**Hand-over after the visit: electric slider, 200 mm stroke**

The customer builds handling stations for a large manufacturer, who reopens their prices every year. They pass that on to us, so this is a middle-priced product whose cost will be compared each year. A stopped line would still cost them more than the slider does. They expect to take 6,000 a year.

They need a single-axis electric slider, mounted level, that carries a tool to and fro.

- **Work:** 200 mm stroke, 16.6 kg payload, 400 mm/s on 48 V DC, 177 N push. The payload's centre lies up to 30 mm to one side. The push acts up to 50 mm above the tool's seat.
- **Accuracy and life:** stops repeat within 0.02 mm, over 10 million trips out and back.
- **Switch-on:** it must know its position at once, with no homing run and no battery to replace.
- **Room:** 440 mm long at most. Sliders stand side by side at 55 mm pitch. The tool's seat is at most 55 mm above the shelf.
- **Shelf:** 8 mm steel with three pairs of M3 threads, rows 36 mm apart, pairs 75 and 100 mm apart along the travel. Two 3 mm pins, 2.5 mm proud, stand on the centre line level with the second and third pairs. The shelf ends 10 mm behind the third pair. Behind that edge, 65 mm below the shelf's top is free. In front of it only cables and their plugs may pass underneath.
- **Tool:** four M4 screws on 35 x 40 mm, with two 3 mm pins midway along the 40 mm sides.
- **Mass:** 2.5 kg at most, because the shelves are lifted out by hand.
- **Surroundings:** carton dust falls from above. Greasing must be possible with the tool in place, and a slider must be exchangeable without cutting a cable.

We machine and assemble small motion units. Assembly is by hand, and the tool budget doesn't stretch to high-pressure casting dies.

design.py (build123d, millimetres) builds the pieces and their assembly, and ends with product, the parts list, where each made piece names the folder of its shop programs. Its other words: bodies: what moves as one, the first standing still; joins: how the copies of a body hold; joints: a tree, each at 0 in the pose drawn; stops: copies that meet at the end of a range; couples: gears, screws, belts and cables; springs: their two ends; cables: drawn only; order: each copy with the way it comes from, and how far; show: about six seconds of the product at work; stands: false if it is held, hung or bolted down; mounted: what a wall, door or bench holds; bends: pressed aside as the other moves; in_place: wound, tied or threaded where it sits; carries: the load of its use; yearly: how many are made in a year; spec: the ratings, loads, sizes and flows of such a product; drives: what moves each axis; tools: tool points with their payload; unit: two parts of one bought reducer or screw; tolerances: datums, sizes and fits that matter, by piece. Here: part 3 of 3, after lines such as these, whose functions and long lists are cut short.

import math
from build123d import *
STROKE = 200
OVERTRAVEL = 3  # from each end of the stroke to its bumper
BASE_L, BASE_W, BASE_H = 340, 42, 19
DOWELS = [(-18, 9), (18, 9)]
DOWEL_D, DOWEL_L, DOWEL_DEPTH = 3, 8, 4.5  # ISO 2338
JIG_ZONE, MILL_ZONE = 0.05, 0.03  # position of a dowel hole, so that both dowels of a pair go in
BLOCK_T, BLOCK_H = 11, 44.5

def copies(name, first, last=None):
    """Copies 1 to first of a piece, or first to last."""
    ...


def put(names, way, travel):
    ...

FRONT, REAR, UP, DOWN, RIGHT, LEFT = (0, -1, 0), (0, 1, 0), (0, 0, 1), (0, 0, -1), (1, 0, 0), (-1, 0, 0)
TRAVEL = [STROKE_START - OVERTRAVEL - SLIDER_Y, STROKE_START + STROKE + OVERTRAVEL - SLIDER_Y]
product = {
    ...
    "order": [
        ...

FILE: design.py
        put("Bearing spacer-1", REAR, 30), put("Lock nut-1", REAR, 30),
        {"group": "front end", "steps": [{"put": ["Front cap-1"]}, put("Bumper-1", REAR, 10)]},
        put("@front end", FRONT, 45), put(copies("End screw", 4), FRONT, 25),
        # The slider is run up to the block, where the screw centres the nut, and the nut's screws are tightened through the block's two holes
        put("Bearing retainer-1", REAR, 30), put(copies("Retainer screw", 4), REAR, 15),
        {"group": "right cover", "steps": [{"put": ["Side cover-1"]}, put("Magnet strip-1", UP, 5)]},
        put("@right cover", RIGHT, 25), put(copies("Side cover screw", 2), RIGHT, 15),
        {"group": "left cover", "steps": [{"put": ["Side cover-2"]}, put("Magnet strip-2", UP, 5)]},
        put("@left cover", LEFT, 25), put(copies("Side cover screw", 3, 4), LEFT, 15),
        put("Strip ramp-1", UP, 15), put("Dust strip-1", UP, 20), put("Strip clamp-2", UP, 10), put(copies("Clamp screw", 3, 4), UP, 15),
        put(copies("Strip guide", 2), UP, 15), put(copies("Guide spring", 4), UP, 15), put("Slider cover-1", UP, 15), put(copies("Slider cover screw", 4), UP, 15),
        # The strip's front end stays free until the guides have formed its wave; after one full stroke it is drawn forward with 5 N and clamped
        put("Strip clamp-1", UP, 10), put(copies("Clamp screw", 2), UP, 15),
        {"group": "plate", "steps": [{"put": ["Motor plate-1"]}, put(copies("Dowel", 5, 6), FRONT, 10)]},
        put("@plate", REAR, 35), put(copies("End screw", 9, 12), REAR, 25),
        {"group": "motor unit", "steps": [
            {"put": ["Motor flange-1"]},
            put(["Motor stator-1", "Motor rotor-1"], FRONT, 40), put(copies("Motor screw", 4), REAR, 20),
            put(["Encoder-1", "Encoder hub-1"], FRONT, 15), put(copies("Encoder screw", 2), FRONT, 25), put("Hub screw-1", DOWN, 20),
            put("Motor case-1", FRONT, 80), put(copies("End screw", 17, 20), REAR, 20),
            put("Motor pulley-1", REAR, 20), put("Set screw-3", RIGHT, 20), put("Set screw-4", UP, 20),
            {"group": "socket cap", "steps": [
                {"put": ["Motor cap-1"]},
                {"group": "board", "steps": [
                    {"put": ["Interface board-1"]}, put(["Signal socket-1", "Power socket-1"], FRONT, 10),
                    put(["Motor header-1", "Encoder header-1"], REAR, 10)]},
                put("@board", REAR, 20), put(copies("Board screw", 4), REAR, 15), put(["Motor plug-1", "Encoder plug-1"], REAR, 10)]},
            # The plugs hang on the leads of motor and encoder, and go in while the cap is held before the case
            put("@socket cap", FRONT, 20), put(copies("Motor cap screw", 4), FRONT, 20)]},
        put("@motor unit", FRONT, 30), put(copies("End screw", 13, 16), REAR, 25),
        put("Screw pulley-1", REAR, 25), put("Set screw-1", RIGHT, 20), put("Set screw-2", UP, 20),
        {"put": ["Timing belt-1"], "in_place": "wound"},  # it is endless, and goes over the flanges while the motor is up in its slots
        # A force gauge draws the motor unit down with 24 N, its weight included, while its screws are tightened: 12 N a span (390 Hz)
        put("Belt cover-1", REAR, 25), put(copies("Belt cover screw", 4), REAR, 30),
    ],
    "show": [
        {"move": {"stroke": TRAVEL[1] - OVERTRAVEL}, "seconds": 1.6},
        {"move": {"stroke": TRAVEL[0] + OVERTRAVEL}, "seconds": 1.8},
        {"move": {"stroke": TRAVEL[0] + OVERTRAVEL + STROKE / 2}, "seconds": 1.3},
        {"move": {"stroke": 0}, "seconds": 1.3},
    ],
    "tolerances": {
        piece: {"features": [{"at": [x, y, h], "size": "H7", "position": zone} for y in places for x, h in DOWELS]}
        for piece, zone, places in (
            ("Base", JIG_ZONE, [DOWEL_DEPTH / 2, BASE_L - DOWEL_DEPTH / 2]),
            ("Front cap", MILL_ZONE, [-DOWEL_DEPTH / 2]),
            ("Bearing block", MILL_ZONE, [BLOCK_T / 2]),
            ("Motor plate", MILL_ZONE, [DOWEL_DEPTH / 2]),
        )
    },
    "stands": False,
    "mounted": ["Base-1"],
    "spec": {
        "size": [403, None, 106.5],
        "grams": 2000,
        "volts": 48,
        "work": [{"drive": "rotor", "by": "motor", "out": "stroke", "travel": STROKE, "newtons": 177, "rated": 250}],
        "loads": [{"on": "Slider-1", "newtons": 163, "way": list(DOWN)}, {"joint": "stroke", "newtons": 177}],
    },
}
